**Wooden worm robot kit**

**Who and why**
- For children of six and up, at home and in school clubs. They build a small wooden worm robot that arches and flattens its back as it rolls along.
- They should see how one motor makes a living movement. It has no steering, sensors or programming.

**What it must do**
- Raise and lower the middle of its back by at least 25 mm, once a second or faster on fresh cells.
- Travel at 0.2 m/s or more on a smooth table or floor, indoors.
- Still lift its back on part-used cells.
- Keep its motor turning when it runs into a wall.
- Show a face with two big eyes that the child can bend into a mood.

**Power**
- 3 V from household cells bought anywhere; 0.9 W in normal running.
- 4 hours of running on one set.

**Size and mass**
- At most 210 mm long, 110 mm wide and 230 mm high at any point of its movement.
- At most 150 g with cells.

**Building it**
- A screwdriver is the only tool. No soldering and no liquid glue.
- Toy safety to EN 71-1 and EN 62115.

**Making and cost**
- 50,000 kits a year.
- We make wooden craft kits. Our staff pack loose parts and assemble nothing.
- The toolroom can take on at most six new small moulds for this kit.
- Works cost: EUR 4 or less, without cells.

---

**What the brief comes down to**

The hard case is lifting the back on tired cells. If all 128 g rose with the middle of the back through 33 mm, the work would be 0.128 × 9.81 × 0.033 = 0.041 J. This errs on the safe side, because the wheels stay down. One small motor must do that about once a second and also drive the robot forward.

**Making the back hump**

1. **Two hinged frames form an inverted V on four wheels.** A motor at the hinge would have to reverse at each stroke, which needs a controller. It would also have to give 0.041 J over 61 degrees, or 39 N mm on average, about the stall torque of a small toy gearmotor. A crank that turns one way spreads the lift over about half a turn, or 13 N mm, and needs no controller.

2. **The linkage has an 8 mm crank and a 35 mm link.** The shaft stands 29 mm from the hinge and the link rod 19 mm. Since 8 + 35 is less than 29 + 19, the crank turns fully. The V's angle swings between 65 and 126 degrees, and the hinge stands 95 mm above the floor at the one and 62 mm at the other. A 5 mm crank would lift it only about 20 mm. A 9 mm crank would cut the least transmission angle from 31 to 27 degrees.

3. **One link on each side, both in phase.** A single link would push one side of the frame and twist it in its loose wooden pivots.

**One motor for humping and rolling**

4. **A catalogue TT gearmotor, 48 to 1, with a shaft end at each side.** Gears of our own would use up the moulds. It turns at 110 rpm unloaded and stalls at 40 N mm on 3 V. The lift's peak need is estimated at 23 N mm, and the wheels' drag brings it to 26. Its winding is about 3 V / 1 A = 3 ohm, so cells at 2.4 V behind 0.5 ohm would give 40 × 2.4 / 3.5 = 27 N mm. The holder's fuse adds 0.5 ohm at most, which leaves 40 × 2.4 / (3.5 + 0.5) = 24 N mm, too little. In normal running it takes 0.3 × 0.5 = 0.15 V, which costs 0.15 / 3 × 110 = 5.5 rpm and leaves 76 of an estimated 82.

5. **Rubber bands drive the front wheels.** One-way wheels could turn the humping into a crawl, but the wheelbase changes by only 72 mm a turn. At 76 rpm that is 0.09 m/s, less than half the target. A second gearmotor adds 29 g and breaks the mass limit. Bands from the crank pulleys step up (14.4 + 0.5) / (4 + 0.5) = 3.3 times. With 26 mm wheels that is 270 mm a turn, or 0.34 m/s without slip.

6. **The bands are also the clutch.** They pass an estimated 3 N mm at the axle against 0.9 N mm of drag, then slip. At the crank that is 3 × 3.3 = 10 N mm.

**Frames that fit the bought parts**

7. **All eight wooden pieces are 2 mm plywood, laser-cut.** They need no moulds. Plates and links leave the laser on a kit board, so nobody sorts them. At EUR 4 there is no room for separate bearings, so the holes serve: 2.2 mm for 2 mm rods.

8. **The front plates lie flat on the 19 mm gearbox, under two M3 bolts.** The axle sits 90 mm from the hinge, with 8 mm between it and the motor's end cap. The left plate has a window onto the motor's tags.

9. **The rear plates run outside the front ones, with a 0.5 mm gap.** Two tabbed slats join them. The battery holder is 32 mm wide and the rear frame only 28, so both plates are notched to let it sit low. It stands on two foam pads on the slats' faces, since tape holds badly on cut edges.

10. **Two AA cells.** Four hours at 0.3 A take 1.2 Ah. AAA cells hold about that at light load and less at 0.3 A; two C cells would take nearly the whole mass limit.

**Pivots a child can push together**

11. **Steel rods and soft bushes.** One polyethylene bush serves 12 places. Its 1.9 mm bore grips the rod, yet it slides on by hand. Each link has 0.3 mm of play on either side. The crank pins, link rod and hinge rod are 13.4, 63 and 34 mm long, flush with their outer bushes. At 25, 75 and 40 mm their ends would stand 11.6, 6 and 3 mm bare, and could hurt a child.

12. **Pins and axles press in by thumb.** Only the last 1.7 mm of each bore is tight, for an estimated 40 N. I size the links for stall torque at half the crank's lever: 40 / 4 = 10 N, all on one side. The crank pin then sees 10 × 7.4 = 74 N mm from its tight land to the link's middle, or 94 MPa in 2 mm steel.

13. **One hub and one tyre for all four wheels.** The front hubs also carry a small grooved pulley on two flats. Its nose stops the axle 0.5 mm from the plate.

**A face on a bendable stem**

14. **A chenille stem carries two 30 mm foam balls with stick-on eyes.** The frames face forward with 2 mm edges, which give an eye no seat. The stem threads through both front plates and twists into a Y.

**Leads across a moving hinge**

15. **Two leads cross close to the hinge's axis, so its swing only bends them.** They run along the gearbox beside the left plate and twist onto the tags. The holder's knife switch is the only control.

**Making**

- Plates, slats and links: laser-cut plywood, holes first. Small stubs remain on plates and links where the board's bridges break.
- Pulley and axle pulley: moulded polypropylene, with two slides for the band groove.
- Wheel hub: moulded polypropylene, with drafted ribs behind the spokes.
- Tyre: moulded TPE, with grooves shallow enough to strip from the mould.
- Bush: moulded LDPE.
- Crank pins and axles: C10C wire, cut, knurled and nickel-plated.
- Hinge rod and link rod: hard-drawn spring steel wire, cut and plated.
- Foam pads: die-cut.
- Bought: gearmotor, battery holder with switch, fuse, eyelet cap and leads, bands, bolts, nuts, washers, screws, stem, balls, eyes and cells.

**Assembly**

1. Bolt the gearmotor between the front plates, with washers under the nuts.
2. Push the slats into the rear plates; stick on pads and holder.
3. Join the frames with the hinge rod and two bushes.
4. Lay the leads and twist them onto the tags.
5. Fit both pulleys in phase, screw them fast and press in the crank pins.
6. Fit the link rod and the inner bushes.
7. Fit the axles and press on the wheels, the front ones with their axle pulleys.
8. Stretch on the bands while the links are still off.
9. Add the links and outer bushes.
10. Thread the stem; add balls and eyes.
11. Put in the cells.

For a new band, pull off that side's outer bushes and link. Cells lift out of the open holder.

**Check against the brief**

- Back rises 25 mm: met, 33 mm.
- Once a second: to be tested; estimated 1.3.
- 0.2 m/s: to be tested; 0.34 worked out, less what the bands slip at the peaks of the hump.
- Part-used cells: missed on the estimate. Lift and rolling drag ask 23 + 0.9 × 3.3 = 26 N mm, and the cells give 24. The shorter crank asked for at the wall must bring the 26 below that, and a test must confirm it.
- Motor turns on at a wall: lift and bands ask 23 + 10 = 33 N mm. On fresh cells to be tested: 3 V behind the fuse gives 40 × 3 / 3.5 = 34 N mm, and the cells' own resistance may use up that margin. On part-used cells missed: they give 24. A shorter crank, nearer the 25 mm lift, and slacker bands must bring the 33 below that; both have to be worked out, with the 10 N on the links, which a shorter crank raises, and may cost speed.
- Bendable face: met.
- 3 V: met. 0.9 W and 4 hours: to be tested.
- Size: met. 182 mm long when flattest, 95 mm wide over the eyes, 206 mm high when most arched, with the stem bent as designed.
- 150 g: met on an estimate of 128 g; to be weighed.
- Screwdriver only: to be tested with children, since the press fits need an estimated 40 N by thumb. No solder or liquid glue: met.
- EN 71-1 and EN 62115: to be tested. The crank pins, link rod and hinge rod end flush with their bushes, but the holder is open.
- 50,000 a year, packing only: every part goes out loose or on its board; line rate to be tested.
- Six moulds: met, five.
- EUR 4: not costed; prices for the bought parts, mouldings, plywood, wire and packing have to be added up before release. One catalogue gearmotor, untooled plywood, holes as bearings and shared small parts serve it.

Still open: leaning on the hump can harm the gearmotor. Its maker has to say what load the gears bear; if a child's hand can exceed it, the cranks must be made to slip. Near a dead point, a held body can load the links beyond 10 N. That peak has to be worked out, and the links and crank pins sized for it. 
A stalled motor would draw about 1 A without a fuse. The twisted leads have no clamp, so they can touch and short the cells. Either could burn a child, so the holder comes with a resettable fuse at its end of the red lead. A cap covers its two lead eyelets, since a loose axle across them would bypass the fuse. The fuse may have 0.5 ohm at most. Whether one fuse can also carry 0.3 A with peaks of 24 / 40 = 0.6 A at a wall, yet trip at a stall on fresh cells, is to be tested with the shorter crank and slacker bands. Without them the peaks reach 33 / 40 = 0.83 A, too near the 3 / 3.5 = 0.86 A of a stall for a fuse to tell them apart.

The model that follows doesn't have the shorter crank and slacker bands yet. They hold up its release, and so do the fuse's test, the costing and the open loads on gears and links.

design.py (build123d, millimetres) builds the pieces and their assembly, and ends with product, the parts list, where each made piece names the folder of its shop programs. Its other words: bodies: what moves as one, the first standing still; joins: how the copies of a body hold; joints: a tree, each at 0 in the pose drawn; holds_by: the pair that keeps a setting, or hand, or load; flexible: thin and springy; stops: copies that meet at the end of a range; loops: pins that close a linkage; couples: gears, screws, belts and cables; rolls: how it runs on the floor; cables: drawn only; order: each copy with the way it comes from, and how far; show: about six seconds of the product at work; along: threaded on before the wire is fixed; in_place: wound, tied or threaded where it sits; yearly: how many are made in a year; spec: the ratings, loads, sizes and flows of such a product; drives: what moves each axis. Part 1 of 2:

FILE: design.py
"""Wooden worm robot: two plywood frames on four wheels, humped by the cranks of one TT gearmotor.

The axles lie along x and the robot heads toward -y. On each frame, u runs from the body hinge
toward the axle and v stands square to it, upward. Sizes named ..._X are measured from the middle plane.
"""
from math import acos, asin, atan2, cos, degrees, hypot, radians, sin, tan

from build123d import *


# ---- Fits
ROD_D = 2  # toy shaft wire
RUN_HOLE = ROD_D + 0.2
PRESS_HOLE = ROD_D - 0.05  # for a knurled rod's end
PRESS_LAND = 1.7  # only so much of a bore is tight, so that a thumb's 40 N press the rod home
GUIDE_HOLE = ROD_D + 0.02  # the rest of that bore guides the rod, and is drafted from this size
KNURL_L = 2.5  # straight knurl on the axles' ends and the crank pins' feet
BUSH_HOLE = ROD_D - 0.1  # soft polyethylene, which a hand slides along the plain rod
LEAD_IN = 0.3
PLAY = 0.3  # at each side of a link, and along the holder's notch
DRAFT, FINE_DRAFT = 1, 0.6  # degrees, on walls and on pins and ribs

# ---- Linkage
SHAFT_U = 29  # body hinge to gearbox shaft
CRANK_R = 8
LINK_L = 35
LINK_ROD_U = 19  # body hinge to link rod
CRANK_ANGLE = -60
FRONT_AXLE_U = 90
REAR_AXLE_U = 94
AXLE_V = -8.5

# ---- Plywood
PLY = 2
PLATE_W = 23
NOSE = 5  # beyond the body hinge
TAIL = 3.5  # beyond the axle
CORNER_R = 2
EAR_R = 3.8
BOLT_HOLE = 3.2
SHAFT_HOLE = 8
PEG_HOLE = 4.2  # takes the gearmotor's peg
WINDOW_U = 58
HOOK_WINDOW = (4.5, 6.5)
MOTOR_WINDOW = (26, 14)
WINDOW_R = 1.5
STALK_HOLE = 2.6
STALK_HOLE_AT = (5.5, 8)
NOTCH_U = 55.5
NOTCH_V = 3.2
SLAT_US = (39.5, 70.5)
SLAT_V = -2.2
SLAT_W = 14  # each carries a pad under the holder
TAB_W = 5
TAB_TIGHT = 0.08  # the rods' bushes keep the plates on the tabs
SLOT_PLAY = 0.2  # over the plywood's thickness
LINK_W = 11
STUB = (1, 0.2)  # width and height of what is left of a bridge to the kit's board; cut with the outline
FRONT_STUB_US, REAR_STUB_US = (25, 76), (22, 87)

# ---- TT gearmotor, 48 to 1, bought whole; x runs from its shaft toward the motor, z = 0 is the seam of its case
BOX_W = 22.5
BOX_HALF = 9.5
BOX_END = 26
BOX_R = 4
BOX_EDGE_R = 0.6
MOUNT_AT = (20.5, 8.75)  # TT pattern: two M3 holes 17.5 apart
MOUNT_HOLE = 3.1
PEG_AT, PEG = 11.25, (4, 1.4)  # diameter, height
CASE_SCREW_AT = (22.9, 4.6)
CASE_SCREW_L = 12
HEAD_SEAT = (4.1, 2)  # diameter, depth
LUG = (5, 5, 1.3)  # length, width, half thickness
LUG_HOLE = 2.8
CRADLE_END = 37
CRADLE_R = 11.2
CRADLE_FLAT = 8.6
HOOK_AT = 29.8
HOOK = (3, 4.4, 1.6)  # length, width, height
STRAP_W = 10
STRAP_T = 0.8
STRAP_WINDOW = (HOOK[1] + 0.4, HOOK[0] + 0.4)
STRAP_TIP = 27
SHAFT_D, SHAFT_FLATS, SHAFT_X = 5.4, 3.7, 18.5  # TT output shaft, 37 from end to end
FLATS_L = 8.5
JOURNAL_D, JOURNAL_PLAY = 7, 0.1
SCREW_D, SCREW_PILOT, SCREW_HOLE = 2, 1.6, 2.2  # tapping screws
PILOT_DEPTH = 6.8

# ---- The gearmotor's size 130 motor; z points into the gearbox from its front face
MOTOR_D, MOTOR_FLATS = 20, 15
CAN_L, CAP_L = 20, 5
CAN_R = 1
CAP_BOSS, TAIL_BOSS = (10, 1), (6.2, 1.6)
CAP_KEY = (4, 2)  # width, length
CRIMP = (1, 1.4, 1.2)  # the can's tabs: depth, width, length
TAG_AT = (5.9, -22.5)  # across and along the motor
TAG = (1.6, 2.2, 0.3)
MOTOR_FACE = BOX_END + 0.15

# ---- Pulley; z = 0 is the end of the shaft
PULLEY_D = 35
RIM_LEVELS = (-1.7, 2.9)
RIM_INSIDE = 13
FLANGE = 0.8
FLANGE_R = 0.3  # the edge that the band passes
GROOVE_R, GROOVE_W = 14.4, 1.2  # at the root of the V, whose flanks let a band leave 5.7 degrees askew; it runs at 3.7
WEB_LEVELS = (-1.1, 0.9)
SOCKET = (7.6, 3.5)  # outer diameter, depth
SOCKET_PLAY = 0.04  # on the TT output shaft
CENTRE_BOSS = (7, 2.8)  # diameter, top
PIN_BOSS = (4, 4.4)  # diameter, top
BOSS_RS = (5, 10)  # in a cross; on one arm the outer boss stands at the crank's radius
BOSS_RIB = (1.2, 1.5)  # width, height
PIN_FLOOR, FLOOR_HOLE = -0.4, 1.4  # the shoulder that a crank pin stops on, and the hole through it
DIMPLE_AT, DIMPLE = 8.5, (6.5, 0.2)  # between the arms: radius of its middle; diameter, depth
PULLEY_SCREW_L = 8

# ---- Rods, bushes, bolts and bands
CRANK_PIN_L, HINGE_ROD_L, LINK_ROD_L, AXLE_L = 13.4, 34, 63, 44  # the first three end flush with their outer bushes
ROD_CHAMFER = 0.2
BUSH_D, BUSH_L = 5, 3
BOLT_L = 28  # its tip stays 0.9 clear of the left band
WASHER = (3.2, 7, 0.5)  # ISO 7089 M3, between nut and plywood
BAND_W, BAND_T = 1, 1  # stretched by a fifth: 0.23 N in each strand

# ---- Wheel; z runs outward from its inner edge
WHEEL_D, WHEEL_W = 26, 6.5
AXLE_FLOOR = 4.8  # the bottom of the hub's bore, on which all four wheels stop
SHOULDER_R = 1.3
TREAD = (48, 0.4, 0.2)  # sipes on each shoulder, their width, their depth
SIPE_L = 2
BARREL_D, BARREL_L, BARREL_WALL = 22.6, 5.2, 1
FACE_D, FACE_T, FACE_LIP = 19.6, 1.4, 1
TYRE_SEAT, TYRE_TIGHT = 2.8, 0.5  # width of the land that the tyre grips, and how far it is stretched
LIP_PLAY = 0.2  # between the tyre's lip and the hub's face
HUB_BOSS = (5, -2.4)  # diameter, where it begins; the rear ones run 0.8 clear of the plates
SPIGOT = (4.2, 2.2)  # two flats on the boss's end: across them, length
SPOKES = 5
SPOKE_RELIEF, RELIEF_SLOPE = 0.3, 64  # depth, and its flanks' angle to the axle
SPOKE_GROOVE = (5.6, 1.5, 5.2)  # length, width, radius of its middle
SPOKE_DISH = [(2, 0), (7.3, -3.6), (8.1, 0), (7.3, 3.6)]
SPOKE_WINDOW = [(4.6, -0.7), (6.6, -2.1), (7.2, 0), (6.6, 2.1), (4.6, 0.7)]
RIB_T, RIB_FOOT = 1.15, 1.5

# ---- Axle pulley, on the boss of each front wheel, whose z it shares
SHEAVE_R, SHEAVE_D = 4, 11  # at the groove's root, and over the flanges
SHEAVE_LEVELS = (-3.8, HUB_BOSS[1] + SPIGOT[1])
SHEAVE_NOSE, AXLE_PLAY = 4.5, 0.5  # the nose is the front axle's end stop, so far from the plate
SPIGOT_TIGHT = 0.04

# ---- Holder for two AA cells; x along it, z up from its underside
HOLDER_L, HOLDER_W, HOLDER_H = 58, 32, 14
HOLDER_R = 3
HOLDER_END, HOLDER_WALL = 1.2, 1
HOLDER_SIDE_H = 6
CLIPS = ((-14.5, 12), (11.5, 16))  # middle and length of the cell clips
CLIP_H = 10.5
CELL_D, CELL_L, CELL_NUB = 14.3, 50.3, (5.1, 1.2)  # IEC LR6
CELL_Y = 7.6
CELL_Z = HOLDER_WALL + CELL_D / 2
CONTACT_T = 0.8  # the blade's dished eye, or the jaw's foot, under each eyelet
EYELET_D, EYELET_FLANGE = 2.2, (5, 0.4)
SPRING_WIRE, SPRING_TIP_R, SPRING_TURNS = 0.5, 1.4, 3  # 7 long when free
BLADE_L, BLADE_W, BLADE_T, BLADE_EYE = 32, 5, 0.4, 7
BLADE_RISE = 4.2  # of its arm over the pivot
SWITCH_OPEN = 150  # degrees
FUSE = (5, 1)  # diameter, thickness; resettable, 0.5 ohm at most
LEAD_COVER = (22.5, 8, 2.5, 0.8)  # width, height, depth, wall; it goes between the rear plates
TAPE_T = 5  # double-sided foam pads, from the slats' faces to the holder
LEAD_D = 1.2

# ---- Eye stalk, in its own plane: across, and up from the bar that lies on the front plates
BAR_AT = (1.6, 11.8)  # u, v
STALK_LEAN = 34.5  # back from upright
PILE_D, PILE_WAIST, TUFT = 5.4, 4.9, 2.4
COLLAR_PILE_D = 5.2
TRUNK_L, TRUNK_TWIST = 32, 720
STRAND_D, STRAND_OFFSET = 4.6, 1.1  # the two strands of the trunk press into each other
ARM_POINTS = [(14, 37), (23, 49), (27, 67)]
BALL_AT = (32.5, 97.5)
BALL_D = 30
BALL_TILT = 14  # of the wire in the ball, outward
WIRE_D, WIRE_IN_BALL = 1.2, 10
EYE_D, EYE_H, EYE_FILM, PUPIL_D = 18, 5.5, 0.4, 12
EYE_SINK = 0.3  # pressed into the foam, so that its adhesive has a face
EYE_AIMS = ((-28, 40), (0, 38))  # right and left eye: turn toward +x, and rise

# ---- Places across the robot
FRONT_X = BOX_HALF  # inner face of a front plate, flat on the gearbox
REAR_X = FRONT_X + PLY + 0.5  # inner face of a rear plate
WHEEL_X = AXLE_L / 2 - AXLE_FLOOR
GROOVE_X = SHAFT_X + sum(RIM_LEVELS) / 2
CRANK_BUSH_X = SHAFT_X + PIN_BOSS[1]
LINK_X = CRANK_BUSH_X + BUSH_L + PLAY
OUTER_BUSH_X = LINK_X + PLY + PLAY
BAND_X = WHEEL_X + sum(SHEAVE_LEVELS) / 2
BAND_SPAN = hypot(FRONT_AXLE_U - SHAFT_U, AXLE_V)
UP = (Align.CENTER, Align.CENTER, Align.MIN)
DOWN = (Align.CENTER, Align.CENTER, Align.MAX)


def polar(radius, angle):
    return Vector(radius * cos(radians(angle)), radius * sin(radians(angle)))


def both_sides(x, y, z=0):
    return (x, y, z), (x, -y, z)


def stance(crank):
    """For a crank angle: where the crank pin is, how wide the V opens, and the front frame's slope with both axles on the floor."""
    pin = Vector(SHAFT_U, 0) + polar(CRANK_R, crank)
    opening = degrees(acos((pin.length**2 + LINK_ROD_U**2 - LINK_L**2) / (2 * pin.length * LINK_ROD_U)) - atan2(pin.Y, pin.X))
    wheelbase = Vector(FRONT_AXLE_U, AXLE_V) - polar(REAR_AXLE_U, -opening) - polar(AXLE_V, -opening - 90)
    return pin, opening, degrees(atan2(wheelbase.Y, wheelbase.X))


# ---- The pose
CRANK_PIN, OPENING, FRONT_LEAN = stance(CRANK_ANGLE)
LINK_ROD = polar(LINK_ROD_U, -OPENING)
REAR_LEAN = 180 - OPENING - FRONT_LEAN
HINGE_Z = WHEEL_D / 2 + FRONT_AXLE_U * sin(radians(FRONT_LEAN)) - AXLE_V * cos(radians(FRONT_LEAN))


# ======== Plywood
def stubs(width, places):
    """On both long edges of a piece of that width."""
    with BuildSketch() as marks:
        with Locations(*[at for u in places for at in both_sides(u, width / 2)]):
            Rectangle(STUB[0], 2 * STUB[1])
    return marks.sketch


def plate_outline(axle_u, stub_us):
    """A frame plate: round at the body hinge, square beyond the axle."""
    with BuildSketch() as outline:
        with Locations((PLATE_W / 2 - NOSE, 0)):
            Rectangle(axle_u + TAIL + NOSE - PLATE_W / 2, PLATE_W, align=(Align.MIN, Align.CENTER))
            Circle(PLATE_W / 2)
        fillet(outline.vertices().group_by(Axis.X)[-1], CORNER_R)
        add(stubs(PLATE_W, stub_us))
        with Locations((axle_u + TAIL, 0)):
            Rectangle(2 * STUB[1], STUB[0])
        with Locations((0, 0), (axle_u, AXLE_V)):
            Circle(RUN_HOLE / 2, mode=Mode.SUBTRACT)
    return outline.sketch


def front_outline():
    """What both front plates share."""
    with BuildSketch() as outline:
        add(plate_outline(FRONT_AXLE_U, FRONT_STUB_US))
        with Locations(*both_sides(SHAFT_U + MOUNT_AT[0], MOUNT_AT[1])):
            Circle(EAR_R)
            Circle(BOLT_HOLE / 2, mode=Mode.SUBTRACT)
        with Locations((SHAFT_U, 0)):
            Circle(SHAFT_HOLE / 2, mode=Mode.SUBTRACT)
        with Locations((FRONT_AXLE_U, -AXLE_V)):  # spare axle hole
            Circle(RUN_HOLE / 2, mode=Mode.SUBTRACT)
        with Locations(*both_sides(*STALK_HOLE_AT)):  # the lower one is spare
            Circle(STALK_HOLE / 2, mode=Mode.SUBTRACT)
    return outline.sketch


def make_right_front_plate():
    with BuildPart() as plate:
        with BuildSketch():
            add(front_outline())
            with Locations((SHAFT_U + PEG_AT, 0)):
                Circle(PEG_HOLE / 2, mode=Mode.SUBTRACT)
            with Locations((WINDOW_U, 0)):  # clears the strap's hook
                Rectangle(*HOOK_WINDOW, align=(Align.MIN, Align.CENTER), mode=Mode.SUBTRACT)
        extrude(amount=PLY)
    return plate.part


def make_left_front_plate():
    with BuildPart() as plate:
        with BuildSketch():
            add(front_outline())
            with Locations((WINDOW_U, 0)):  # opens onto the motor's tags
                RectangleRounded(*MOTOR_WINDOW, WINDOW_R, align=(Align.MIN, Align.CENTER), mode=Mode.SUBTRACT)
        extrude(amount=PLY)
    return plate.part


def make_rear_plate():
    with BuildPart() as plate:
        with BuildSketch():
            add(plate_outline(REAR_AXLE_U, REAR_STUB_US))
            with Locations((NOTCH_U, NOTCH_V)):
                Rectangle(HOLDER_L + PLAY, PLATE_W, align=(Align.CENTER, Align.MIN), mode=Mode.SUBTRACT)
            with Locations((LINK_ROD_U, 0)):
                Circle(RUN_HOLE / 2, mode=Mode.SUBTRACT)
            with Locations(*[(u, SLAT_V) for u in SLAT_US]):
                Rectangle(TAB_W, PLY + SLOT_PLAY, mode=Mode.SUBTRACT)
        extrude(amount=PLY)
    return plate.part


def make_slat():
    with BuildPart() as slat:
        with BuildSketch():
            Rectangle(SLAT_W, 2 * REAR_X)
            Rectangle(TAB_W + TAB_TIGHT, 2 * (REAR_X + PLY))
        extrude(amount=PLY)
    return slat.part


def make_link():
    with BuildPart() as link:
        with BuildSketch():
            with Locations((LINK_L / 2, 0)):
                SlotCenterToCenter(LINK_L, LINK_W)
            add(stubs(LINK_W, [LINK_L / 2]))
            with Locations((0, 0), (LINK_L, 0)):
                Circle(RUN_HOLE / 2, mode=Mode.SUBTRACT)
        extrude(amount=PLY)
    return link.part


# ======== Gearmotor (bought; its gears and armature are not drawn)
def flatted(diameter, flats):
    """A round with two flats, which face +y and -y."""
    with BuildSketch() as section:
        Circle(diameter / 2)
        Rectangle(2 * diameter, flats, mode=Mode.INTERSECT)
    return section.sketch


def box_half():
    """What base and lid share: the case, the motor's cradle, the strap's hook and the bolt holes."""
    with BuildPart() as half:
        with BuildSketch() as outline:
            with Locations((-BOX_W / 2, 0)):
                Rectangle(BOX_W / 2 + BOX_END, BOX_W, align=(Align.MIN, Align.CENTER))
            fillet(outline.vertices().group_by(Axis.X)[0], BOX_R)
        extrude(amount=BOX_HALF, taper=DRAFT)
        fillet(half.edges().group_by(Axis.Z)[-1], BOX_EDGE_R)
        extrude(Plane.YZ.offset(BOX_END - 1) * flatted(2 * CRADLE_R, 2 * CRADLE_FLAT), CRADLE_END - BOX_END + 1)
        split(bisect_by=Plane.XY)
        with Locations((-BOX_W / 2, 0)):
            Box(2 * LUG[0], *LUG[1:], align=UP)
            with Locations((-LUG[0] / 2, 0)):
                Cylinder(LUG_HOLE / 2, LUG[2], align=UP, mode=Mode.SUBTRACT)
        with BuildSketch(Plane.XZ):  # hook, with a ramp toward the motor's end
            with Locations((HOOK_AT, CRADLE_FLAT)):
                Polygon((0, 0), (HOOK[0], 0), (HOOK[0] / 4, HOOK[2]), (0, HOOK[2]), align=None)
        extrude(amount=HOOK[1] / 2, both=True)
        extrude(Plane.YZ.offset(MOTOR_FACE) * flatted(MOTOR_D + 0.1, MOTOR_FLATS + 0.1), CAN_L, mode=Mode.SUBTRACT)
        Hole((JOURNAL_D + JOURNAL_PLAY) / 2)
        with Locations(*both_sides(*MOUNT_AT)):
            Hole(MOUNT_HOLE / 2)
    return half.part


def make_gearbox_base():
    """The half on the robot's right, with the peg and the screw heads."""
    with BuildPart() as base:
        add(box_half())
        with Locations((PEG_AT, 0, BOX_HALF)):
            Cylinder(PEG[0] / 2, PEG[1], align=UP)
        chamfer(base.edges().group_by(Axis.Z)[-1], LEAD_IN)
        with Locations(*both_sides(*CASE_SCREW_AT, BOX_HALF)):
            CounterBoreHole(SCREW_HOLE / 2, HEAD_SEAT[0] / 2, HEAD_SEAT[1])
    return base.part


def make_gearbox_lid():
    with BuildPart() as lid:
        add(box_half())
        with Locations(*both_sides(*CASE_SCREW_AT)):
            Cylinder(SCREW_D / 2, PILOT_DEPTH, align=UP, mode=Mode.SUBTRACT)
    return lid.part


def make_output_shaft():
    """Both ends have their flats in line, and a pilot hole for the pulley's screw."""
    with BuildPart() as shaft:
        Cylinder(JOURNAL_D / 2, 2 * (SHAFT_X - FLATS_L))
        extrude(flatted(SHAFT_D, SHAFT_FLATS), SHAFT_X, both=True)
        chamfer(shaft.edges().group_by(Axis.Z)[0] + shaft.edges().group_by(Axis.Z)[-1], LEAD_IN)
        with Locations(*[(0, 0, side * (SHAFT_X - PILOT_DEPTH / 2)) for side in (1, -1)]):
            Cylinder(SCREW_PILOT / 2, PILOT_DEPTH, mode=Mode.SUBTRACT)
    return shaft.part


STRAP_L = MOTOR_FACE + CAN_L + CAP_L + CAP_BOSS[1] - STRAP_TIP  # from its tips to where it bears on the motor


def make_strap():
    """A clear U that holds the motor in its cradle; z runs from the tips of its legs."""
    inside = 2 * CRADLE_FLAT + 0.1
    with BuildPart() as gap:
        with BuildSketch():
            Rectangle(2 * STRAP_W, inside)
        extrude(amount=STRAP_L, taper=FINE_DRAFT)
        fillet(gap.edges().group_by(Axis.Z)[-1].filter_by(Axis.X), 2 * STRAP_T)
    with BuildPart() as strap:
        with BuildSketch():
            Rectangle(STRAP_W, inside + 2 * STRAP_T)
        extrude(amount=STRAP_L + STRAP_T, taper=FINE_DRAFT)
        fillet(strap.edges().group_by(Axis.Z)[-1].filter_by(Axis.X), 3 * STRAP_T)
        add(gap.part, mode=Mode.SUBTRACT)
        Hole(TAIL_BOSS[0] / 2 + 0.1)
        with Locations((0, 0, HOOK_AT - STRAP_TIP)):
            Box(STRAP_WINDOW[0], 2 * inside, STRAP_WINDOW[1], align=UP, mode=Mode.SUBTRACT)
    return strap.part


def make_motor_can():
    with BuildPart() as can:
        extrude(flatted(MOTOR_D, MOTOR_FLATS), -CAN_L)
        fillet(can.edges().group_by(Axis.Z)[-1], CAN_R)
        with Locations((0, 0, -CAN_L)):  # notches for the cap's keys
            Box(2 * MOTOR_D, *CAP_KEY, align=UP, mode=Mode.SUBTRACT)
        with Locations((0, 0, CAP_KEY[1] - CAN_L)), PolarLocations(MOTOR_D / 2 - CRIMP[0] / 2 - 0.1, 2):
            Box(*CRIMP, align=DOWN)
        Cylinder(ROD_D / 2, CAN_L + CAP_L + CAP_BOSS[1] + TAIL_BOSS[1] + 0.5, align=DOWN)
    return can.part


def make_motor_cap():
    back = -CAN_L - CAP_L
    with BuildPart() as cap:
        extrude(Plane.XY.offset(back) * flatted(MOTOR_D, MOTOR_FLATS), CAP_L + CAP_KEY[1])
        fillet(cap.edges().group_by(Axis.Z)[0], 1.2)
        with Locations(*both_sides(0, (MOTOR_D + CAP_KEY[0]) / 2, -CAN_L)):
            Box(2 * MOTOR_D, MOTOR_D, CAP_KEY[1], align=UP, mode=Mode.SUBTRACT)
        with Locations((0, 0, back)):
            Cylinder(*(CAP_BOSS[0] / 2, CAP_BOSS[1]), align=DOWN)
            Cylinder(TAIL_BOSS[0] / 2, CAP_BOSS[1] + TAIL_BOSS[1], align=DOWN)
        with Locations((MOTOR_D / 2, 0, -CAN_L), (-MOTOR_D / 2, 0, -CAN_L)):  # flutes for the can's tabs
            Cylinder(CAP_KEY[0] / 3, 2 * CAP_L, mode=Mode.SUBTRACT)
        Hole(ROD_D / 2 + 0.02, 2 * CAN_L)
    return cap.part


def make_motor_tag():
    with BuildPart() as tag:
        Box(*TAG, align=(Align.CENTER, Align.MIN, Align.CENTER))
        with Locations((0, TAG[1] - TAG[0] / 2)):
            Hole(TAG[0] / 4)
    return tag.part


# ======== Cranks, rods and wheels
def press_bore(depth):
    """Room for a rod that is pushed in from z = 0 toward +z: lead-in, guide, and a short tight land at the bottom."""
    guide, tight, guide_end = GUIDE_HOLE / 2, PRESS_HOLE / 2, depth - PRESS_LAND - LEAD_IN
    mouth = guide + (guide_end - LEAD_IN) * tan(radians(FINE_DRAFT))
    with BuildPart() as bore:
        with BuildSketch(Plane.XZ):
            Polygon(
                (0, 0), (mouth + LEAD_IN, 0), (mouth, LEAD_IN), (guide, guide_end),
                (tight, depth - PRESS_LAND), (tight, depth), (0, depth), align=None)
        revolve(axis=Axis.Z)
    return bore.part


BOSSES = [polar(radius, angle) for radius in BOSS_RS for angle in (90, 180, 270)] + [polar(BOSS_RS[0], 0), polar(CRANK_R, 0)]


def make_pulley():
    (back, front), (web_back, web_front), outer = RIM_LEVELS, WEB_LEVELS, PULLEY_D / 2
    middle = (back + front) / 2
    with BuildPart() as pulley:
        with BuildSketch(Plane.XZ) as section:
            Polygon(
                (0, -SOCKET[1]), (SOCKET[0] / 2, -SOCKET[1]), (SOCKET[0] / 2 + 0.05, web_back),
                (RIM_INSIDE, web_back), (GROOVE_R, back), (outer, back), (outer, back + FLANGE),
                (GROOVE_R, middle - GROOVE_W / 2), (GROOVE_R, middle + GROOVE_W / 2),
                (outer, front - FLANGE), (outer, front), (RIM_INSIDE + 0.4, front), (RIM_INSIDE, web_front),
                (CENTRE_BOSS[0] / 2 + 0.05, web_front), (CENTRE_BOSS[0] / 2, CENTRE_BOSS[1]), (0, CENTRE_BOSS[1]), align=None)
            fillet(section.vertices().filter_by_position(Axis.X, RIM_INSIDE, RIM_INSIDE + 1).filter_by_position(Axis.Y, 0, front), 0.9)
            fillet(section.vertices().group_by(Axis.X)[-1].sort_by(Axis.Y)[1:3], FLANGE_R)
        revolve(axis=Axis.Z)
        with BuildSketch(Plane.XY.offset(web_front)):
            with Locations(*BOSSES):
                Circle(PIN_BOSS[0] / 2)
        extrude(amount=PIN_BOSS[1] - web_front, taper=DRAFT)
        with BuildSketch(Plane.XY.offset(web_front)):  # a rib ties the two bosses of each arm but the crank pin's
            with PolarLocations(BOSS_RS[0], 3, 90, 270):
                Rectangle(BOSS_RS[1] - BOSS_RS[0], BOSS_RIB[0], align=(Align.MIN, Align.CENTER))
        extrude(amount=BOSS_RIB[1], taper=DRAFT)
        with Locations((0, 0, web_front)), PolarLocations(DIMPLE_AT, 4, 45):
            Cylinder(DIMPLE[0] / 2, DIMPLE[1], align=DOWN, mode=Mode.SUBTRACT)
        with Locations((0, 0, PIN_BOSS[1])), Locations(*BOSSES):
            add(press_bore(PIN_BOSS[1] - PIN_FLOOR), rotation=(180, 0, 0), mode=Mode.SUBTRACT)
            Hole(FLOOR_HOLE / 2)
        extrude(flatted(SHAFT_D + SOCKET_PLAY, SHAFT_FLATS + SOCKET_PLAY), -SOCKET[1], mode=Mode.SUBTRACT)
        chamfer(pulley.faces().sort_by(Axis.Z)[0].inner_wires()[0].edges(), LEAD_IN)
        Hole(SCREW_HOLE / 2)
    return pulley.part


def rod(length):
    with BuildPart() as wire:
        Cylinder(ROD_D / 2, length, align=UP)
        chamfer(wire.edges().filter_by(GeomType.CIRCLE), ROD_CHAMFER)
    return wire.part


def make_crank_pin():
    return rod(CRANK_PIN_L)


def make_hinge_rod():
    return rod(HINGE_ROD_L)


def make_link_rod():
    return rod(LINK_ROD_L)


def make_axle():
    return rod(AXLE_L)


def make_bush():
    with BuildPart() as bush:
        Cylinder(BUSH_D / 2, BUSH_L, align=UP)
        Hole(BUSH_HOLE / 2)
        chamfer(bush.edges().filter_by(GeomType.CIRCLE).group_by(SortBy.RADIUS)[0], LEAD_IN)
        fillet(bush.faces().sort_by(Axis.Z)[-1].outer_wire().edges(), LEAD_IN)
    return bush.part


HUB_FACE = WHEEL_W - 0.2  # the spokes lie just inside the lip
HUB_CEILING = HUB_FACE - FACE_T


def make_wheel_hub():
    barrel, face, boss = BARREL_D / 2, FACE_D / 2, HUB_BOSS[0] / 2
    lean = BARREL_L * tan(radians(DRAFT))
    with BuildPart() as hub:
        with BuildSketch(Plane.XZ):
            Polygon(
                (barrel - BARREL_WALL - lean, 0), (barrel - lean, 0), (barrel, (BARREL_L - TYRE_SEAT) / 2), (barrel, (BARREL_L + TYRE_SEAT) / 2),
                (barrel - lean, BARREL_L), (face, BARREL_L), (face - lean / 2, WHEEL_W),
                (face - FACE_LIP, WHEEL_W), (face - 1.5 * FACE_LIP, HUB_FACE), (0, HUB_FACE), (0, HUB_BOSS[1]),
                (boss, HUB_BOSS[1]), (boss + lean, HUB_CEILING), (face - FACE_LIP - lean, HUB_CEILING),
                (face - FACE_LIP, BARREL_L - BARREL_WALL), (barrel - BARREL_WALL - 2 * lean, BARREL_L - BARREL_WALL), align=None)
        revolve(axis=Axis.Z)
        with BuildSketch(Plane.XY.offset(BARREL_L)):  # a rib behind each spoke
            with PolarLocations(boss - 0.5, SPOKES):
                Rectangle(barrel - BARREL_WALL - boss + 1, RIB_T, align=(Align.MIN, Align.CENTER))
        extrude(amount=RIB_FOOT - BARREL_L, taper=FINE_DRAFT)
        with BuildSketch(Plane.XY.offset(HUB_FACE)):  # a dish between the spokes, and a groove down each
            with PolarLocations(0, SPOKES, 180 / SPOKES):
                Polygon(*SPOKE_DISH, align=None)
            with PolarLocations(SPOKE_GROOVE[2], SPOKES):
                Rectangle(*SPOKE_GROOVE[:2])
        extrude(amount=-SPOKE_RELIEF, taper=RELIEF_SLOPE, mode=Mode.SUBTRACT)
        with BuildSketch(Plane.XY.offset(HUB_FACE)) as windows:
            with PolarLocations(0, SPOKES, 180 / SPOKES):
                Polygon(*SPOKE_WINDOW, align=None)
            fillet(windows.vertices(), 0.4)
        extrude(amount=-FACE_T, mode=Mode.SUBTRACT)
        with BuildSketch(Plane.XY.offset(HUB_BOSS[1])):  # spigot for the axle pulley
            Circle(HUB_BOSS[0])
            add(flatted(HUB_BOSS[0], SPIGOT[0]), mode=Mode.SUBTRACT)
        extrude(amount=SPIGOT[1], mode=Mode.SUBTRACT)
        chamfer(hub.faces().sort_by(Axis.Z)[0].edges(), LEAD_IN)
        with Locations((0, 0, HUB_BOSS[1])):
            add(press_bore(AXLE_FLOOR - HUB_BOSS[1]), mode=Mode.SUBTRACT)
    return hub.part


def make_axle_pulley():
    """Takes a band, and turns its wheel by the flats of the hub's boss"""
    (back, front), outer, nose = SHEAVE_LEVELS, SHEAVE_D / 2, SHEAVE_NOSE / 2
    middle, tip = (back + front) / 2, FRONT_X + PLY + AXLE_PLAY - WHEEL_X
    with BuildPart() as pulley:
        with BuildSketch(Plane.XZ) as section:
            Polygon(
                (0, tip), (nose - LEAD_IN, tip), (nose, back), (outer, back), (outer, back + FLANGE),
                (SHEAVE_R, middle - GROOVE_W / 2), (SHEAVE_R, middle + GROOVE_W / 2),
                (outer, front - FLANGE), (outer, front), (0, front), align=None)
            fillet(section.vertices().group_by(Axis.X)[-1].sort_by(Axis.Y)[1:3], FLANGE_R)
        revolve(axis=Axis.Z)
        extrude(Plane.XY.offset(front) * flatted(HUB_BOSS[0] - SPIGOT_TIGHT, SPIGOT[0] - SPIGOT_TIGHT), -SPIGOT[1], mode=Mode.SUBTRACT)
        chamfer(pulley.faces().sort_by(Axis.Z)[-1].inner_wires()[0].edges(), LEAD_IN)
        with Locations((0, 0, tip)):
            Cylinder(RUN_HOLE / 2, front - tip, align=UP, mode=Mode.SUBTRACT)
            Cone(RUN_HOLE / 2 + LEAD_IN, RUN_HOLE / 2, LEAD_IN, align=UP, mode=Mode.SUBTRACT)
    return pulley.part


def make_tyre():
    outer, seat, lip = WHEEL_D / 2, (BARREL_D - TYRE_TIGHT) / 2, (FACE_D + LIP_PLAY) / 2
    sipes, width, depth = TREAD
    with BuildPart() as tyre:
        with BuildSketch(Plane.XZ) as section:
            Polygon((seat, 0), (outer, 0), (outer, WHEEL_W), (lip, WHEEL_W), (lip, BARREL_L), (seat, BARREL_L), align=None)
            inner_corner, outer_corner = section.vertices().group_by(Axis.X)[-1].sort_by(Axis.Y)
            fillet(outer_corner, SHOULDER_R)
            fillet(inner_corner, SHOULDER_R / 2)
            chamfer(section.vertices().group_by(Axis.Y)[0].sort_by(Axis.X)[0], LEAD_IN)
            with Locations((outer, WHEEL_W / 2)), GridLocations(0, WHEEL_W / 5, 1, 2):  # two grooves round the tread
                Circle(depth, mode=Mode.SUBTRACT)
        revolve(axis=Axis.Z)
        with BuildSketch(Plane.XY, Plane.XY.offset(WHEEL_W - SIPE_L)):
            with PolarLocations(outer, sipes, 180 / sipes):
                Rectangle(2 * depth, width)
        extrude(amount=SIPE_L, mode=Mode.SUBTRACT)
    return tyre.part


def make_band():
    """Round the pulley's groove at the origin, and askew to the axle pulley on +x."""
    wheels = ((0, GROOVE_R, 0), (BAND_SPAN, SHEAVE_R, BAND_X - GROOVE_X))
    leaves = 90 - degrees(asin((GROOVE_R - SHEAVE_R) / BAND_SPAN))

    def section(wheel, angle):
        x, radius, z = wheel
        return Plane(Vector(x, 0, z) + polar(radius + BAND_T / 2, angle), x_dir=polar(1, angle), z_dir=polar(1, angle + 90))

    with BuildPart() as band:
        for wheel, start, wrap in zip(wheels, (leaves, -leaves), (360 - 2 * leaves, 2 * leaves)):
            with BuildSketch(section(wheel, start)):
                Rectangle(BAND_T, BAND_W)
            revolve(axis=Axis((wheel[0], 0, 0), (0, 0, 1)), revolution_arc=wrap)
        for angle in (leaves, -leaves):
            with BuildSketch(*[section(wheel, angle) for wheel in wheels]):
                Rectangle(BAND_T, BAND_W)
            loft(ruled=True)
    return band.part


# ======== Fasteners (bought)
def pan_screw(diameter, length, head, height, point):
    with BuildPart() as screw:
        Cylinder(head / 2, height, align=UP)
        fillet(screw.edges().group_by(Axis.Z)[-1], height * 0.55)
        Cylinder(diameter / 2, length, align=DOWN)
        chamfer(screw.edges().group_by(Axis.Z)[0], point)
        with BuildSketch(Plane.XY.offset(height)):  # cross recess
            Rectangle(head * 0.55, head * 0.13)
            Rectangle(head * 0.13, head * 0.55)
        extrude(amount=-height * 0.6, mode=Mode.SUBTRACT)
    return screw.part


def make_bolt():
    return pan_screw(3, BOLT_L, 5.6, 2.4, 0.35)  # ISO 7045 M3


def make_case_screw():
    return pan_screw(SCREW_D, CASE_SCREW_L, 3.8, 1.66, 0.75)


def make_pulley_screw():
    return pan_screw(SCREW_D, PULLEY_SCREW_L, 3.8, 1.66, 0.75)


def make_washer():
    bore, outside, thickness = WASHER
    with BuildPart() as washer:
        Cylinder(outside / 2, thickness, align=UP)
        Hole(bore / 2)
    return washer.part


def make_nut():
    with BuildPart() as nut:  # ISO 4032 M3
        with BuildSketch():
            RegularPolygon(5.5 / 2, 6, major_radius=False)
        extrude(amount=2.4)
        Hole(3 / 2)
    return nut.part


# ======== Supply (bought)
HOLDER_INSIDE = HOLDER_L / 2 - HOLDER_END
CONTACT_FACE = HOLDER_INSIDE - CONTACT_T - EYELET_FLANGE[1]  # what a cell's plus end bears on
SPRING_SEAT = HOLDER_INSIDE - CONTACT_T
SPRING_L = SPRING_SEAT + CONTACT_FACE - CELL_L


def make_holder_tray():
    with BuildPart() as tray:
        with BuildSketch(Plane.YZ) as end:
            Rectangle(HOLDER_W, HOLDER_H, align=(Align.CENTER, Align.MIN))
            fillet(end.vertices().group_by(Axis.Y)[-1], HOLDER_R)
        extrude(amount=HOLDER_L / 2, both=True)
        with Locations((0, 0, HOLDER_SIDE_H)):
            Box(2 * HOLDER_INSIDE, HOLDER_W, HOLDER_H, align=UP, mode=Mode.SUBTRACT)
        for middle, length in CLIPS:
            with Locations((middle, 0)):
                Box(length, HOLDER_W, CLIP_H, align=UP)
        with BuildSketch(Plane.YZ):  # two troughs, whose clips reach past the cells' middles
            with Locations((CELL_Y, CELL_Z), (-CELL_Y, CELL_Z)):
                Circle(CELL_D / 2 + 0.05)
            with Locations((0, HOLDER_SIDE_H / 2)):
                Rectangle(2 * CELL_Y, HOLDER_H, align=(Align.CENTER, Align.MIN))
        extrude(amount=HOLDER_INSIDE, both=True, mode=Mode.SUBTRACT)
        with Locations(Plane.YZ.offset(-HOLDER_INSIDE)), Locations((CELL_Y, CELL_Z), (-CELL_Y, CELL_Z)):
            Cylinder(BLADE_EYE / 2, CONTACT_T, align=UP)
            Cylinder(EYELET_D / 2, 3 * HOLDER_L, mode=Mode.SUBTRACT)
    return tray.part


def make_holder_eyelet():
    """z runs outward from the face of its flange, which touches a cell or carries a spring."""
    with BuildPart() as eyelet:
        Cylinder(EYELET_FLANGE[0] / 2, EYELET_FLANGE[1], align=UP)
        Cylinder(EYELET_D / 2, HOLDER_L / 2 - CONTACT_FACE, align=UP)
        with BuildSketch(Plane.XY.offset(HOLDER_L / 2 - CONTACT_FACE)):  # clinched in six petals
            with PolarLocations(0, 3):
                SlotOverall(EYELET_FLANGE[0], EYELET_D * 0.6)
        extrude(amount=EYELET_FLANGE[1])
    return eyelet.part


def make_holder_spring():
    """A conical coil, as the cell presses it; its first turn grips the eyelet's flange."""
    foot_r = (EYELET_FLANGE[0] + SPRING_WIRE) / 2 - 0.02

    def wire_at(turn):
        radius = foot_r + (SPRING_TIP_R - foot_r) * max(turn - 1, 0) / (SPRING_TURNS - 1)
        rise = (SPRING_L - SPRING_WIRE) * max(turn - 0.5, 0) / (SPRING_TURNS - 0.5)
        return polar(radius, 360 * turn) + Vector(0, 0, SPRING_WIRE / 2 + rise)

    with BuildPart() as spring:
        with BuildLine() as coil:
            Spline(*[wire_at(k / 16) for k in range(16 * SPRING_TURNS + 1)])
        with BuildSketch(Plane(coil.line @ 0, z_dir=coil.line % 0)):
            Circle(SPRING_WIRE / 2)
        sweep(is_frenet=True)
    return spring.part


def make_switch_blade():
    """Its pivot is the origin, and z points away from the end wall."""
    with BuildPart() as blade:
        with BuildSketch():
            Circle(BLADE_EYE / 2)
            with Locations((BLADE_EYE / 2 - BLADE_L / 2 - 1, BLADE_RISE)):
                SlotOverall(BLADE_L - 2, BLADE_W)
        extrude(amount=BLADE_T)
        Cylinder(EYELET_FLANGE[0] / 2, CONTACT_T, align=UP)  # dished eye, which the eyelet presses
        with BuildSketch(Plane.XY.offset(BLADE_T)):  # bead in the handle
            with Locations((BLADE_EYE + BLADE_W / 2 - BLADE_L, BLADE_RISE)):
                SlotOverall(BLADE_EYE, BLADE_W / 2)
        extrude(amount=BLADE_T, taper=45)
        Hole(EYELET_D / 2 + 0.03)
    return blade.part


def make_switch_jaw():
    """Riveted under the other cell's spring; the blade slides in behind its tongue."""
    seat = BLADE_RISE - BLADE_W / 2
    with BuildPart() as jaw:
        with Locations((0, -BLADE_EYE / 2)):
            Box(BLADE_EYE, BLADE_EYE + BLADE_W / 2, CONTACT_T, align=(Align.CENTER, Align.MIN, Align.MIN))
        with Locations((0, seat)):
            Box(BLADE_EYE, BLADE_W, BLADE_T, align=(Align.CENTER, Align.MIN, Align.MIN), mode=Mode.SUBTRACT)
        Hole(EYELET_D / 2)
    return jaw.part


def make_fuse():
    """Sits on the plus eyelet, and carries the red lead."""
    with BuildPart() as fuse:
        Cylinder(FUSE[0] / 2, FUSE[1], align=UP)
    return fuse.part


def make_lead_cover():
    """A cap over both lead eyelets and the fuse; z runs outward from the holder's end wall."""
    width, height, depth, wall = LEAD_COVER
    with BuildPart() as cover:
        Box(width, height, depth, align=UP)
        Box(width - 2 * wall, height - 2 * wall, depth - wall, align=UP, mode=Mode.SUBTRACT)
        with Locations((CELL_Y, 0), (-CELL_Y, 0)):  # for the leads, and too narrow for a loose axle
            Hole(LEAD_D / 2 + 0.2)
    return cover.part


def make_cell():
    with BuildPart() as cell:
        Cylinder(CELL_D / 2, CELL_L - CELL_NUB[1], align=UP)
        fillet(cell.edges().filter_by(GeomType.CIRCLE), 0.4)
        Cylinder(CELL_NUB[0] / 2, CELL_L, align=UP)
    return cell.part


def make_tape():
    with BuildPart() as tape:
        Box(SLAT_W, 2 * (REAR_X - PLAY), TAPE_T, align=UP)
    return tape.part


# ======== Frames and places
def frame(heading, lean):
    """Origin on the body hinge, x along u, y along v."""
    along = (0, heading * cos(radians(lean)), -sin(radians(lean)))
    return Plane((0, 0, HINGE_Z), x_dir=along, z_dir=(heading, 0, 0)).location


FRONT, REAR = frame(-1, FRONT_LEAN), frame(1, REAR_LEAN)
STALK = Pos((FRONT * Pos(*BAR_AT)).position) * Rot(90 - STALK_LEAN, 0, 0)  # x across, y up the stalk


# ======== Eyes
def chenille(path, diameter):
    """Tufted pile along a path that lies in the xy plane."""
    steps = 2 * round(path.length / TUFT)
    with BuildPart() as pile:
        for k in range(steps + 1):
            with BuildSketch(Plane(path @ (k / steps), x_dir=(0, 0, 1), z_dir=path % (k / steps))):
                Circle((diameter if k % 2 else diameter + PILE_WAIST - PILE_D) / 2)
        loft(ruled=True)
    return pile.part


def make_stalk():
    """One chenille stem: through both front plates, twisted into a trunk, and spread into a Y."""
    wire_way = polar(1, 90 - BALL_TILT)
    tip = Vector(*BALL_AT) - wire_way * (BALL_D / 2)
    right = [*ARM_POINTS, (tip.X, tip.Y)]
    with BuildLine() as arms:
        Spline(*[(-x, y) for x, y in reversed(right)], (0, TRUNK_L), *right, tangents=[(wire_way.X, -wire_way.Y), wire_way])
    on_front = STALK.inverse() * FRONT
    hole = (on_front * Pos(*STALK_HOLE_AT)).position
    reach = FRONT_X + PLY / 2
    with BuildLine() as loop:
        Line((1, 0), (reach, 0))
        ThreePointArc((reach, 0), (reach + hole.length / 2, hole.length / 2), (reach, hole.length))
        Line((reach, hole.length), (-reach, hole.length))
        ThreePointArc((-reach, hole.length), (-reach - hole.length / 2, hole.length / 2), (-reach, 0))
        Line((-reach, 0), (-1, 0))
    with BuildSketch() as strands:
        with PolarLocations(STRAND_OFFSET, 2):
            Circle(STRAND_D / 2)
    with BuildPart() as stalk:
        with Locations(Rot(degrees(atan2(hole.Z, hole.Y)), 0, 0)):
            add(chenille(loop.wire(), COLLAR_PILE_D))
        with Locations(on_front * Pos(0, 0, FRONT_X), on_front * Pos(0, 0, -FRONT_X - PLY)):  # the plates part the pile
            add(make_left_front_plate(), mode=Mode.SUBTRACT)
        foot = Vector(0, -TUFT / 2, 0)
        add(Solid.extrude_linear_with_rotation(Plane(foot, x_dir=(1, 0, 0), z_dir=(0, 1, 0)) * strands.face(), foot, Vector(0, TRUNK_L, 0) - foot, TRUNK_TWIST))
        add(chenille(arms.wire(), PILE_D))
        for side in (-1, 1):  # bare wire ends
            with Locations(Plane((side * tip.X, tip.Y, 0), z_dir=(side * wire_way.X, wire_way.Y, 0))):
                Cylinder(WIRE_D / 2, WIRE_IN_BALL, align=UP)
    return stalk.part


def make_eyeball():
    """The stalk's wire is pushed in from -z."""
    with BuildPart() as ball:
        Sphere(BALL_D / 2)
        with Locations((0, 0, -BALL_D / 2)):
            Cylinder(WIRE_D / 2 - 0.04, WIRE_IN_BALL, align=UP, mode=Mode.SUBTRACT)
    return ball.part


def make_eye_back():
    with BuildPart() as back:
        Cylinder(EYE_D / 2, EYE_FILM, align=UP)
    return back.part


def make_eye_dome():
    with BuildPart() as dome:
        for inset, mode in ((0, Mode.ADD), (EYE_FILM, Mode.SUBTRACT)):
            with BuildSketch(Plane.XZ):
                with BuildLine():
                    rim, crown = EYE_D / 2 - inset, EYE_H - EYE_FILM - inset
                    Polyline((0, crown), (0, 0), (rim, 0))
                    Spline((rim, 0), (rim * 0.8, crown * 0.72), (0, crown), tangents=[(0, 1), (-1, 0)])
                make_face()
            revolve(axis=Axis.Z, mode=mode)
    return dome.part


def make_pupil():
    with BuildPart() as pupil:
        Cylinder(PUPIL_D / 2, EYE_FILM, align=UP)
    return pupil.part


def outward(place, side, x):
    """On an axis of a frame, x from the middle, with z pointing away from the middle. Side 1 is the frame's +z."""
    return place * Rot(90 - 90 * side, 0, 0) * Pos(0, 0, x)


def eye_place(ball, turn, rise):
    aim = Vector(sin(radians(turn)) * cos(radians(rise)), -cos(radians(turn)) * cos(radians(rise)), sin(radians(rise)))
    return Plane(ball.position + aim * (BALL_D / 2 - EYE_SINK), x_dir=(cos(radians(turn)), sin(radians(turn)), 0), z_dir=aim).location

SIDES = (1, -1)
BOX = FRONT * Pos(SHAFT_U, 0)
MOTOR = BOX * Plane((MOTOR_FACE, 0, 0), x_dir=(0, 1, 0), z_dir=(-1, 0, 0)).location
TAGS = [MOTOR * Pos(side * TAG_AT[0], MOTOR_FLATS / 2, TAG_AT[1]) for side in SIDES]
CRANK = BOX * Rot(0, 0, CRANK_ANGLE)
PIN = CRANK * Pos(CRANK_R, 0)
LINK = FRONT * Pos(LINK_ROD) * Rot(0, 0, degrees(atan2((CRANK_PIN - LINK_ROD).Y, (CRANK_PIN - LINK_ROD).X)))
BAND = BOX * Rot(0, 0, degrees(atan2(AXLE_V, FRONT_AXLE_U - SHAFT_U)))
BOLTS = [FRONT * Pos(at) for at in both_sides(SHAFT_U + MOUNT_AT[0], MOUNT_AT[1])]
FRONT_AXLE, REAR_AXLE = FRONT * Pos(FRONT_AXLE_U, AXLE_V), REAR * Pos(REAR_AXLE_U, AXLE_V) * Rot(180, 0, 0)
WHEELS = [outward(axle, side, WHEEL_X) for axle in (FRONT_AXLE, REAR_AXLE) for side in SIDES]
SLATS = [REAR * Pos(u, SLAT_V - PLY / 2) * Rot(-90, 0, 0) for u in SLAT_US]
HOLDER = REAR * Pos(NOTCH_U, SLAT_V + PLY / 2 + TAPE_T) * Rot(-90, 0, 0)
CELL_AXES = [HOLDER * Plane((0, side * CELL_Y, CELL_Z), x_dir=(0, 1, 0), z_dir=(-side, 0, 0)).location for side in SIDES]  # z toward plus
PIVOT = HOLDER * Plane((HOLDER_INSIDE, -CELL_Y, CELL_Z), x_dir=(0, -1, 0), z_dir=(-1, 0, 0)).location
BALLS = [STALK * Pos(side * BALL_AT[0], BALL_AT[1]) * Rot(0, 0, -side * BALL_TILT) * Rot(-90, 0, 0) for side in (-1, 1)]
EYES = [eye_place(ball, *aim) for ball, aim in zip(BALLS, EYE_AIMS)]

if __name__ == "__main__":
    rear_plate, slat, link, pulley, bush = make_rear_plate(), make_slat(), make_link(), make_pulley(), make_bush()
    crank_pin, axle, hub, tyre = make_crank_pin(), make_axle(), make_wheel_hub(), make_tyre()
    axle_pulley, band, tape = make_axle_pulley(), make_band(), make_tape()
    bolt, washer, nut = make_bolt(), make_washer(), make_nut()
    case_screw, pulley_screw, tag = make_case_screw(), make_pulley_screw(), make_motor_tag()
    eyelet, spring, cell = make_holder_eyelet(), make_holder_spring(), make_cell()
    eyeball, eye_back, eye_dome, pupil = make_eyeball(), make_eye_back(), make_eye_dome(), make_pupil()
    assembly = Compound(children=[
        FRONT * Pos(0, 0, FRONT_X) * make_right_front_plate(),  # Right front plate-1
        FRONT * Pos(0, 0, -FRONT_X - PLY) * make_left_front_plate(),  # Left front plate-1
        BOX * make_gearbox_base(),  # Gearbox base-1
        BOX * Rot(180, 0, 0) * make_gearbox_lid(),  # Gearbox lid-1
        *[BOX * Pos(at) * case_screw for at in both_sides(*CASE_SCREW_AT, BOX_HALF - HEAD_SEAT[1])],  # Case screw
        CRANK * make_output_shaft(),  # Output shaft-1
        MOTOR * make_motor_can(),  # Motor can-1
        MOTOR * make_motor_cap(),  # Motor cap-1
        *[place * tag for place in TAGS],  # Motor tag
        MOTOR * Pos(0, 0, MOTOR_FACE - STRAP_TIP) * Rot(180, 0, 0) * make_strap(),  # Motor strap-1
        *[outward(place, 1, FRONT_X + PLY) * bolt for place in BOLTS],  # Bolt
        *[outward(place, -1, FRONT_X + PLY) * washer for place in BOLTS],  # Washer
        *[outward(place, -1, FRONT_X + PLY + WASHER[2]) * nut for place in BOLTS],  # Nut
        *[outward(CRANK, side, SHAFT_X) * pulley for side in SIDES],  # Pulley
        *[outward(CRANK, side, SHAFT_X + CENTRE_BOSS[1]) * pulley_screw for side in SIDES],  # Pulley screw
        *[outward(PIN, side, SHAFT_X + PIN_FLOOR) * crank_pin for side in SIDES],  # Crank pin
        *[outward(LINK, side, LINK_X) * link for side in SIDES],  # Link
        outward(BAND, 1, GROOVE_X) * band,  # Right band-1
        outward(BAND, -1, GROOVE_X) * band,  # Left band-1
        *[REAR * Pos(0, 0, z) * rear_plate for z in (-REAR_X - PLY, REAR_X)],  # Rear plate
        *[place * slat for place in SLATS],  # Slat
        REAR * Pos(0, 0, -HINGE_ROD_L / 2) * make_hinge_rod(),  # Hinge rod-1
        LINK * Pos(0, 0, -LINK_ROD_L / 2) * make_link_rod(),  # Link rod-1
        *[place * Pos(0, 0, -AXLE_L / 2) * axle for place in (FRONT_AXLE, REAR_AXLE)],  # Axle
        *[outward(place, side, REAR_X + PLY) * bush for place in (FRONT, FRONT * Pos(LINK_ROD)) for side in SIDES],  # Bush
        *[outward(place, side, x) * bush for place in (LINK, PIN) for x in (CRANK_BUSH_X, OUTER_BUSH_X) for side in SIDES],  # Bush
        *[place * hub for place in WHEELS],  # Wheel hub
        *[place * tyre for place in WHEELS],  # Tyre
        *[place * axle_pulley for place in WHEELS[:2]],  # Axle pulley
        *[place * Pos(0, 0, PLY) * tape for place in SLATS],  # Foam tape
        HOLDER * make_holder_tray(),  # Holder tray-1
        *[outward(place, end, CONTACT_FACE) * eyelet for place in CELL_AXES for end in SIDES],  # Holder eyelet
        *[place * Pos(0, 0, -SPRING_SEAT) * spring for place in CELL_AXES],  # Holder spring
        PIVOT * Pos(-2 * CELL_Y, 0) * make_switch_jaw(),  # Switch jaw-1
        PIVOT * make_switch_blade(),  # Switch blade-1
        outward(CELL_AXES[0], 1, HOLDER_L / 2 + EYELET_FLANGE[1]) * make_fuse(),  # Fuse-1
        HOLDER * Plane((-HOLDER_L / 2, 0, CELL_Z), x_dir=(0, 1, 0), z_dir=(-1, 0, 0)).location * make_lead_cover(),  # Lead cover-1
        *[place * Pos(0, 0, CONTACT_FACE - CELL_L) * cell for place in CELL_AXES],  # Cell
        STALK * make_stalk(),  # Eye stalk-1
        *[place * eyeball for place in BALLS],  # Eyeball
        *[place * eye_back for place in EYES],  # Eye back
        *[place * Pos(0, 0, EYE_FILM) * eye_dome for place in EYES],  # Eye dome
        *[place * Pos(0, (PUPIL_D - EYE_D) / 2 + 2 * EYE_FILM, EYE_FILM) * pupil for place in EYES],  # Pupil
    ])


def point(place, x=0, y=0, z=0):
    return list((place * Pos(x, y, z)).position)


def way(place, x, y, z):
    return list((place * Pos(Vector(x, y, z).normalized())).position - place.position)


def copies(name, *numbers):
    return [f"{name}-{number}" for number in numbers]


def pair(name, first=1, travel=20):
    """Two steps: a copy from the robot's right, and the next one from its left."""
    return [{"put": [f"{name}-{first + k}"], "from": side, "travel": travel} for k, side in enumerate((RIGHT, LEFT))]


def wheel(number):
    """Two steps: a wheel is built aside, a front one with its axle pulley, and pressed onto its axle."""
    place, name = WHEELS[number - 1], f"wheel {number}"
    steps = [{"put": [f"Wheel hub-{number}"]}, {"put": [f"Tyre-{number}"], "from": way(place, 0, 0, 1), "travel": 12}]
    if number <= 2:
        steps.append({"put": [f"Axle pulley-{number}"], "from": way(place, 0, 0, -1), "travel": 10})
    return [{"group": name, "steps": steps}, {"put": [f"@{name}"], "from": way(place, 0, 0, 1), "travel": 15}]


def lead(finish, cell, over_hinge, down_front, tag):
    """A lead from the fuse or the minus eyelet, out through the cover at the holder's high end, over the body hinge, to one of the motor's tags."""
    foot = EYELET_FLANGE[1] + (FUSE[1] if cell == 1 else 0)
    start = [["rear frame", point(HOLDER, -HOLDER_L / 2 - out, cell * CELL_Y, CELL_Z), way(HOLDER, -1, 0, 0)] for out in (foot, LEAD_COVER[2])]
    rear = [["rear frame", point(REAR, *at), way(REAR, *along)] for at, along in over_hinge]
    front = [["front frame", point(FRONT, *at), way(FRONT, *along)] for at, along in down_front]
    return {"d": LEAD_D, "finish": finish, "through": [*start, *rear, *front, ["front frame", point(TAGS[tag[0]], 0, TAG[1] - TAG[0] / 2), way(FRONT, *tag[1])]]}


RIGHT, LEFT = [-1, 0, 0], [1, 0, 0]
LEAD_V, LEAD_Z = BOX_W / 2 + LEAD_D / 2 + 0.1, LEAD_D / 2 + 0.1 - FRONT_X  # the leads lie on the gearbox, beside the left plate
MOTOR_NAME = "TT gear motor 48:1, double shaft, brushed DC motor 3 V 1 A, 110 rpm"
HOLDER_NAME = "battery holder 2 x AA with knife switch 3 V 2 A, resettable fuse, covered lead eyelets and 150 mm leads"
EYE_NAME = "self-adhesive googly eye 18 mm"
PLYWOOD = {"material": "plywood", "finish": "#f3dcbf wood"}
YELLOW_CASE = {"bought": MOTOR_NAME, "material": "ABS", "finish": "#ffc400 plastic", "grams": 4.8}  # each half with its share of the gears
STEEL = {"material": "cold-heading steel C10C", "finish": "nickel"}
HARD_WIRE = {"material": "spring steel", "finish": "nickel"}
RUBBER_BAND = {"bought": "rubber band 76 x 1 x 1", "material": "rubber NR", "finish": "#e8a820 rubber", "grams": 0.15}  # one article for both sides
# At the cranks, on 3 V, the speed unloaded. A turn asks 0.007 N m on average, and 0.023 where the body rises from flat: used cells, 2.4 V behind 0.5 ohm and the fuse's 0.5, still give 0.024.
STALL_NM, RUNNING_NM, CRANK_RPM = 0.04, 0.015, 110
GEARMOTOR = ["Gearbox base-1", "Gearbox lid-1", *copies("Case screw", 1, 2), "Output shaft-1", "Motor can-1", "Motor cap-1", *copies("Motor tag", 1, 2), "Motor strap-1"]

product = {
    "name": "Wooden worm robot",
    "yearly": 50000,
    "pieces": {
        "Right front plate": {"folder": "right_front_plate", **PLYWOOD},
        "Left front plate": {"folder": "left_front_plate", **PLYWOOD},
        "Rear plate": {"folder": "rear_plate", **PLYWOOD},
        "Slat": {"folder": "slat", **PLYWOOD},
        "Link": {"folder": "link", **PLYWOOD},
        "Pulley": {"folder": "pulley", "material": "PP", "finish": "#ffc81e plastic"},
        "Crank pin": {"folder": "crank_pin", **STEEL},
        "Hinge rod": {"folder": "hinge_rod", **HARD_WIRE},
        "Link rod": {"folder": "link_rod", **HARD_WIRE},
        "Axle": {"folder": "axle", **STEEL},
        "Bush": {"folder": "bush", "material": "LDPE", "finish": "#ff7a14 plastic"},
        "Wheel hub": {"folder": "wheel_hub", "material": "PP", "finish": "white plastic"},
        "Axle pulley": {"folder": "axle_pulley", "material": "PP", "finish": "white plastic"},
        "Tyre": {"folder": "tyre", "material": "TPE", "finish": "black rubber"},
        "Foam tape": {"folder": "foam_tape", "material": "foam", "finish": "white plastic"},
        "Gearbox base": YELLOW_CASE,
        "Gearbox lid": YELLOW_CASE,
        "Case screw": {"bought": MOTOR_NAME, "material": "steel", "finish": "zinc steel", "grams": 0.35},
        "Output shaft": {"bought": MOTOR_NAME, "material": "acetal (POM)", "finish": "#f4f1e8 plastic", "grams": 1.5},
        "Motor strap": {"bought": MOTOR_NAME, "material": "PP", "finish": "clear", "grams": 0.45, "flexible": True},
        "Motor can": {"bought": MOTOR_NAME, "material": "steel", "finish": "zinc steel", "grams": 15.5},
        "Motor cap": {"bought": MOTOR_NAME, "material": "PA6", "finish": "#e3d8cc plastic", "grams": 1.3},
        "Motor tag": {"bought": MOTOR_NAME, "material": "brass", "finish": "brass", "grams": 0.008},
        "Holder tray": {"bought": HOLDER_NAME, "material": "ABS", "finish": "black plastic", "grams": 6},
        "Holder eyelet": {"bought": HOLDER_NAME, "material": "brass", "finish": "brass", "grams": 0.15},
        "Holder spring": {"bought": HOLDER_NAME, "material": "spring steel", "finish": "nickel", "grams": 0.065, "flexible": True},
        "Switch jaw": {"bought": HOLDER_NAME, "material": "steel", "finish": "nickel", "grams": 0.3},
        "Switch blade": {"bought": HOLDER_NAME, "material": "steel", "finish": "nickel", "grams": 0.6},
        "Fuse": {"bought": HOLDER_NAME, "material": "carbon-filled polyethylene", "finish": "#ffc81e plastic", "grams": 0.1},
        "Lead cover": {"bought": HOLDER_NAME, "material": "ABS", "finish": "black plastic", "grams": 0.23},
        "Cell": {"bought": "CELL AA", "grams": 23},
        "Right band": RUBBER_BAND,
        "Left band": RUBBER_BAND,
        "Eye stalk": {"bought": "chenille craft wire 6 x 300", "material": "polyester pile on twisted wire", "finish": "#14a0dc fabric", "grams": 1.2},
        "Eyeball": {"bought": "expanded polystyrene craft ball 30 mm", "material": "foam", "finish": "#f7f3f0 plastic", "grams": 0.4},
        "Eye back": {"bought": EYE_NAME, "material": "PVC", "finish": "white plastic", "grams": 0.12},
        "Eye dome": {"bought": EYE_NAME, "material": "PET", "finish": "clear", "grams": 0.15},
        "Pupil": {"bought": EYE_NAME, "material": "PVC", "finish": "black plastic", "grams": 0.06},  # lies loose under the dome
        "Bolt": {"bought": f"ISO7045 M3x{BOLT_L}"},
        "Washer": {"bought": "ISO7089 M3"},
        "Nut": {"bought": "ISO4032 M3"},
        "Pulley screw": {"bought": f"TAPPING {SCREW_D}x{PULLEY_SCREW_L}"},
    },
    "bodies": {
        "front frame": ["Right front plate-1", "Left front plate-1", "Gearbox base-1", "Gearbox lid-1"],
        "rear frame": [  # its two rods are free to turn in the plates
            *copies("Rear plate", 1, 2), *copies("Slat", 1, 2), "Hinge rod-1", "Link rod-1", *copies("Bush", *range(1, 9)), *copies("Foam tape", 1, 2),
            "Holder tray-1", *copies("Holder eyelet", 1, 2, 3, 4), *copies("Holder spring", 1, 2), "Switch jaw-1", "Fuse-1", "Lead cover-1", *copies("Cell", 1, 2)],
        "cranks": [
            "Output shaft-1", *copies("Pulley", 1, 2), *copies("Pulley screw", 1, 2),
            *copies("Crank pin", 1, 2), *copies("Bush", 9, 10, 11, 12)],
        "right link": ["Link-1"],
        "left link": ["Link-2"],
        "front wheels": ["Axle-1", *copies("Wheel hub", 1, 2), *copies("Tyre", 1, 2), *copies("Axle pulley", 1, 2)],
        "rear wheels": ["Axle-2", *copies("Wheel hub", 3, 4), *copies("Tyre", 3, 4)],
        "switch": ["Switch blade-1"],
    },
    "joins": [
        *[[f"Crank pin-{n}", f"Pulley-{n}", "press"] for n in (1, 2)],
        *[[f"Slat-{n}", f"Rear plate-{k}", "press"] for n in (1, 2) for k in (1, 2)],
        *[[f"Bush-{n}", "Hinge rod-1", "press"] for n in (1, 2)],
        *[[f"Bush-{n}", "Link rod-1", "press"] for n in range(3, 9)],
        *[[f"Bush-{n}", f"Crank pin-{2 - n % 2}", "press"] for n in range(9, 13)],
        *[[f"Wheel hub-{n}", f"Axle-{(n + 1) // 2}", "press"] for n in range(1, 5)],
        *[[f"Tyre-{n}", f"Wheel hub-{n}", "press"] for n in range(1, 5)],
        *[[f"Axle pulley-{n}", f"Wheel hub-{n}", "press"] for n in (1, 2)],
        *[[f"Foam tape-{n}", other, "glue"] for n in (1, 2) for other in ("Holder tray-1", f"Slat-{n}")],
        *[[f"Holder spring-{n}", f"Holder eyelet-{2 * n}", "crimp"] for n in (1, 2)],  # riveted by the holder's maker
        ["Fuse-1", "Holder eyelet-1", "glue"],  # conductive adhesive; this and the cover, too, are the maker's work
        ["Lead cover-1", "Holder tray-1", "glue"],
        *[[f"Cell-{n}", "Holder tray-1", "snap"] for n in (1, 2)],
        *[["Eye stalk-1", plate, "tie"] for plate in ("Right front plate-1", "Left front plate-1")],
        *[[f"Eyeball-{n}", "Eye stalk-1", "press"] for n in (1, 2)],
        *[[f"Eye back-{n}", f"Eyeball-{n}", "glue"] for n in (1, 2)],
    ],
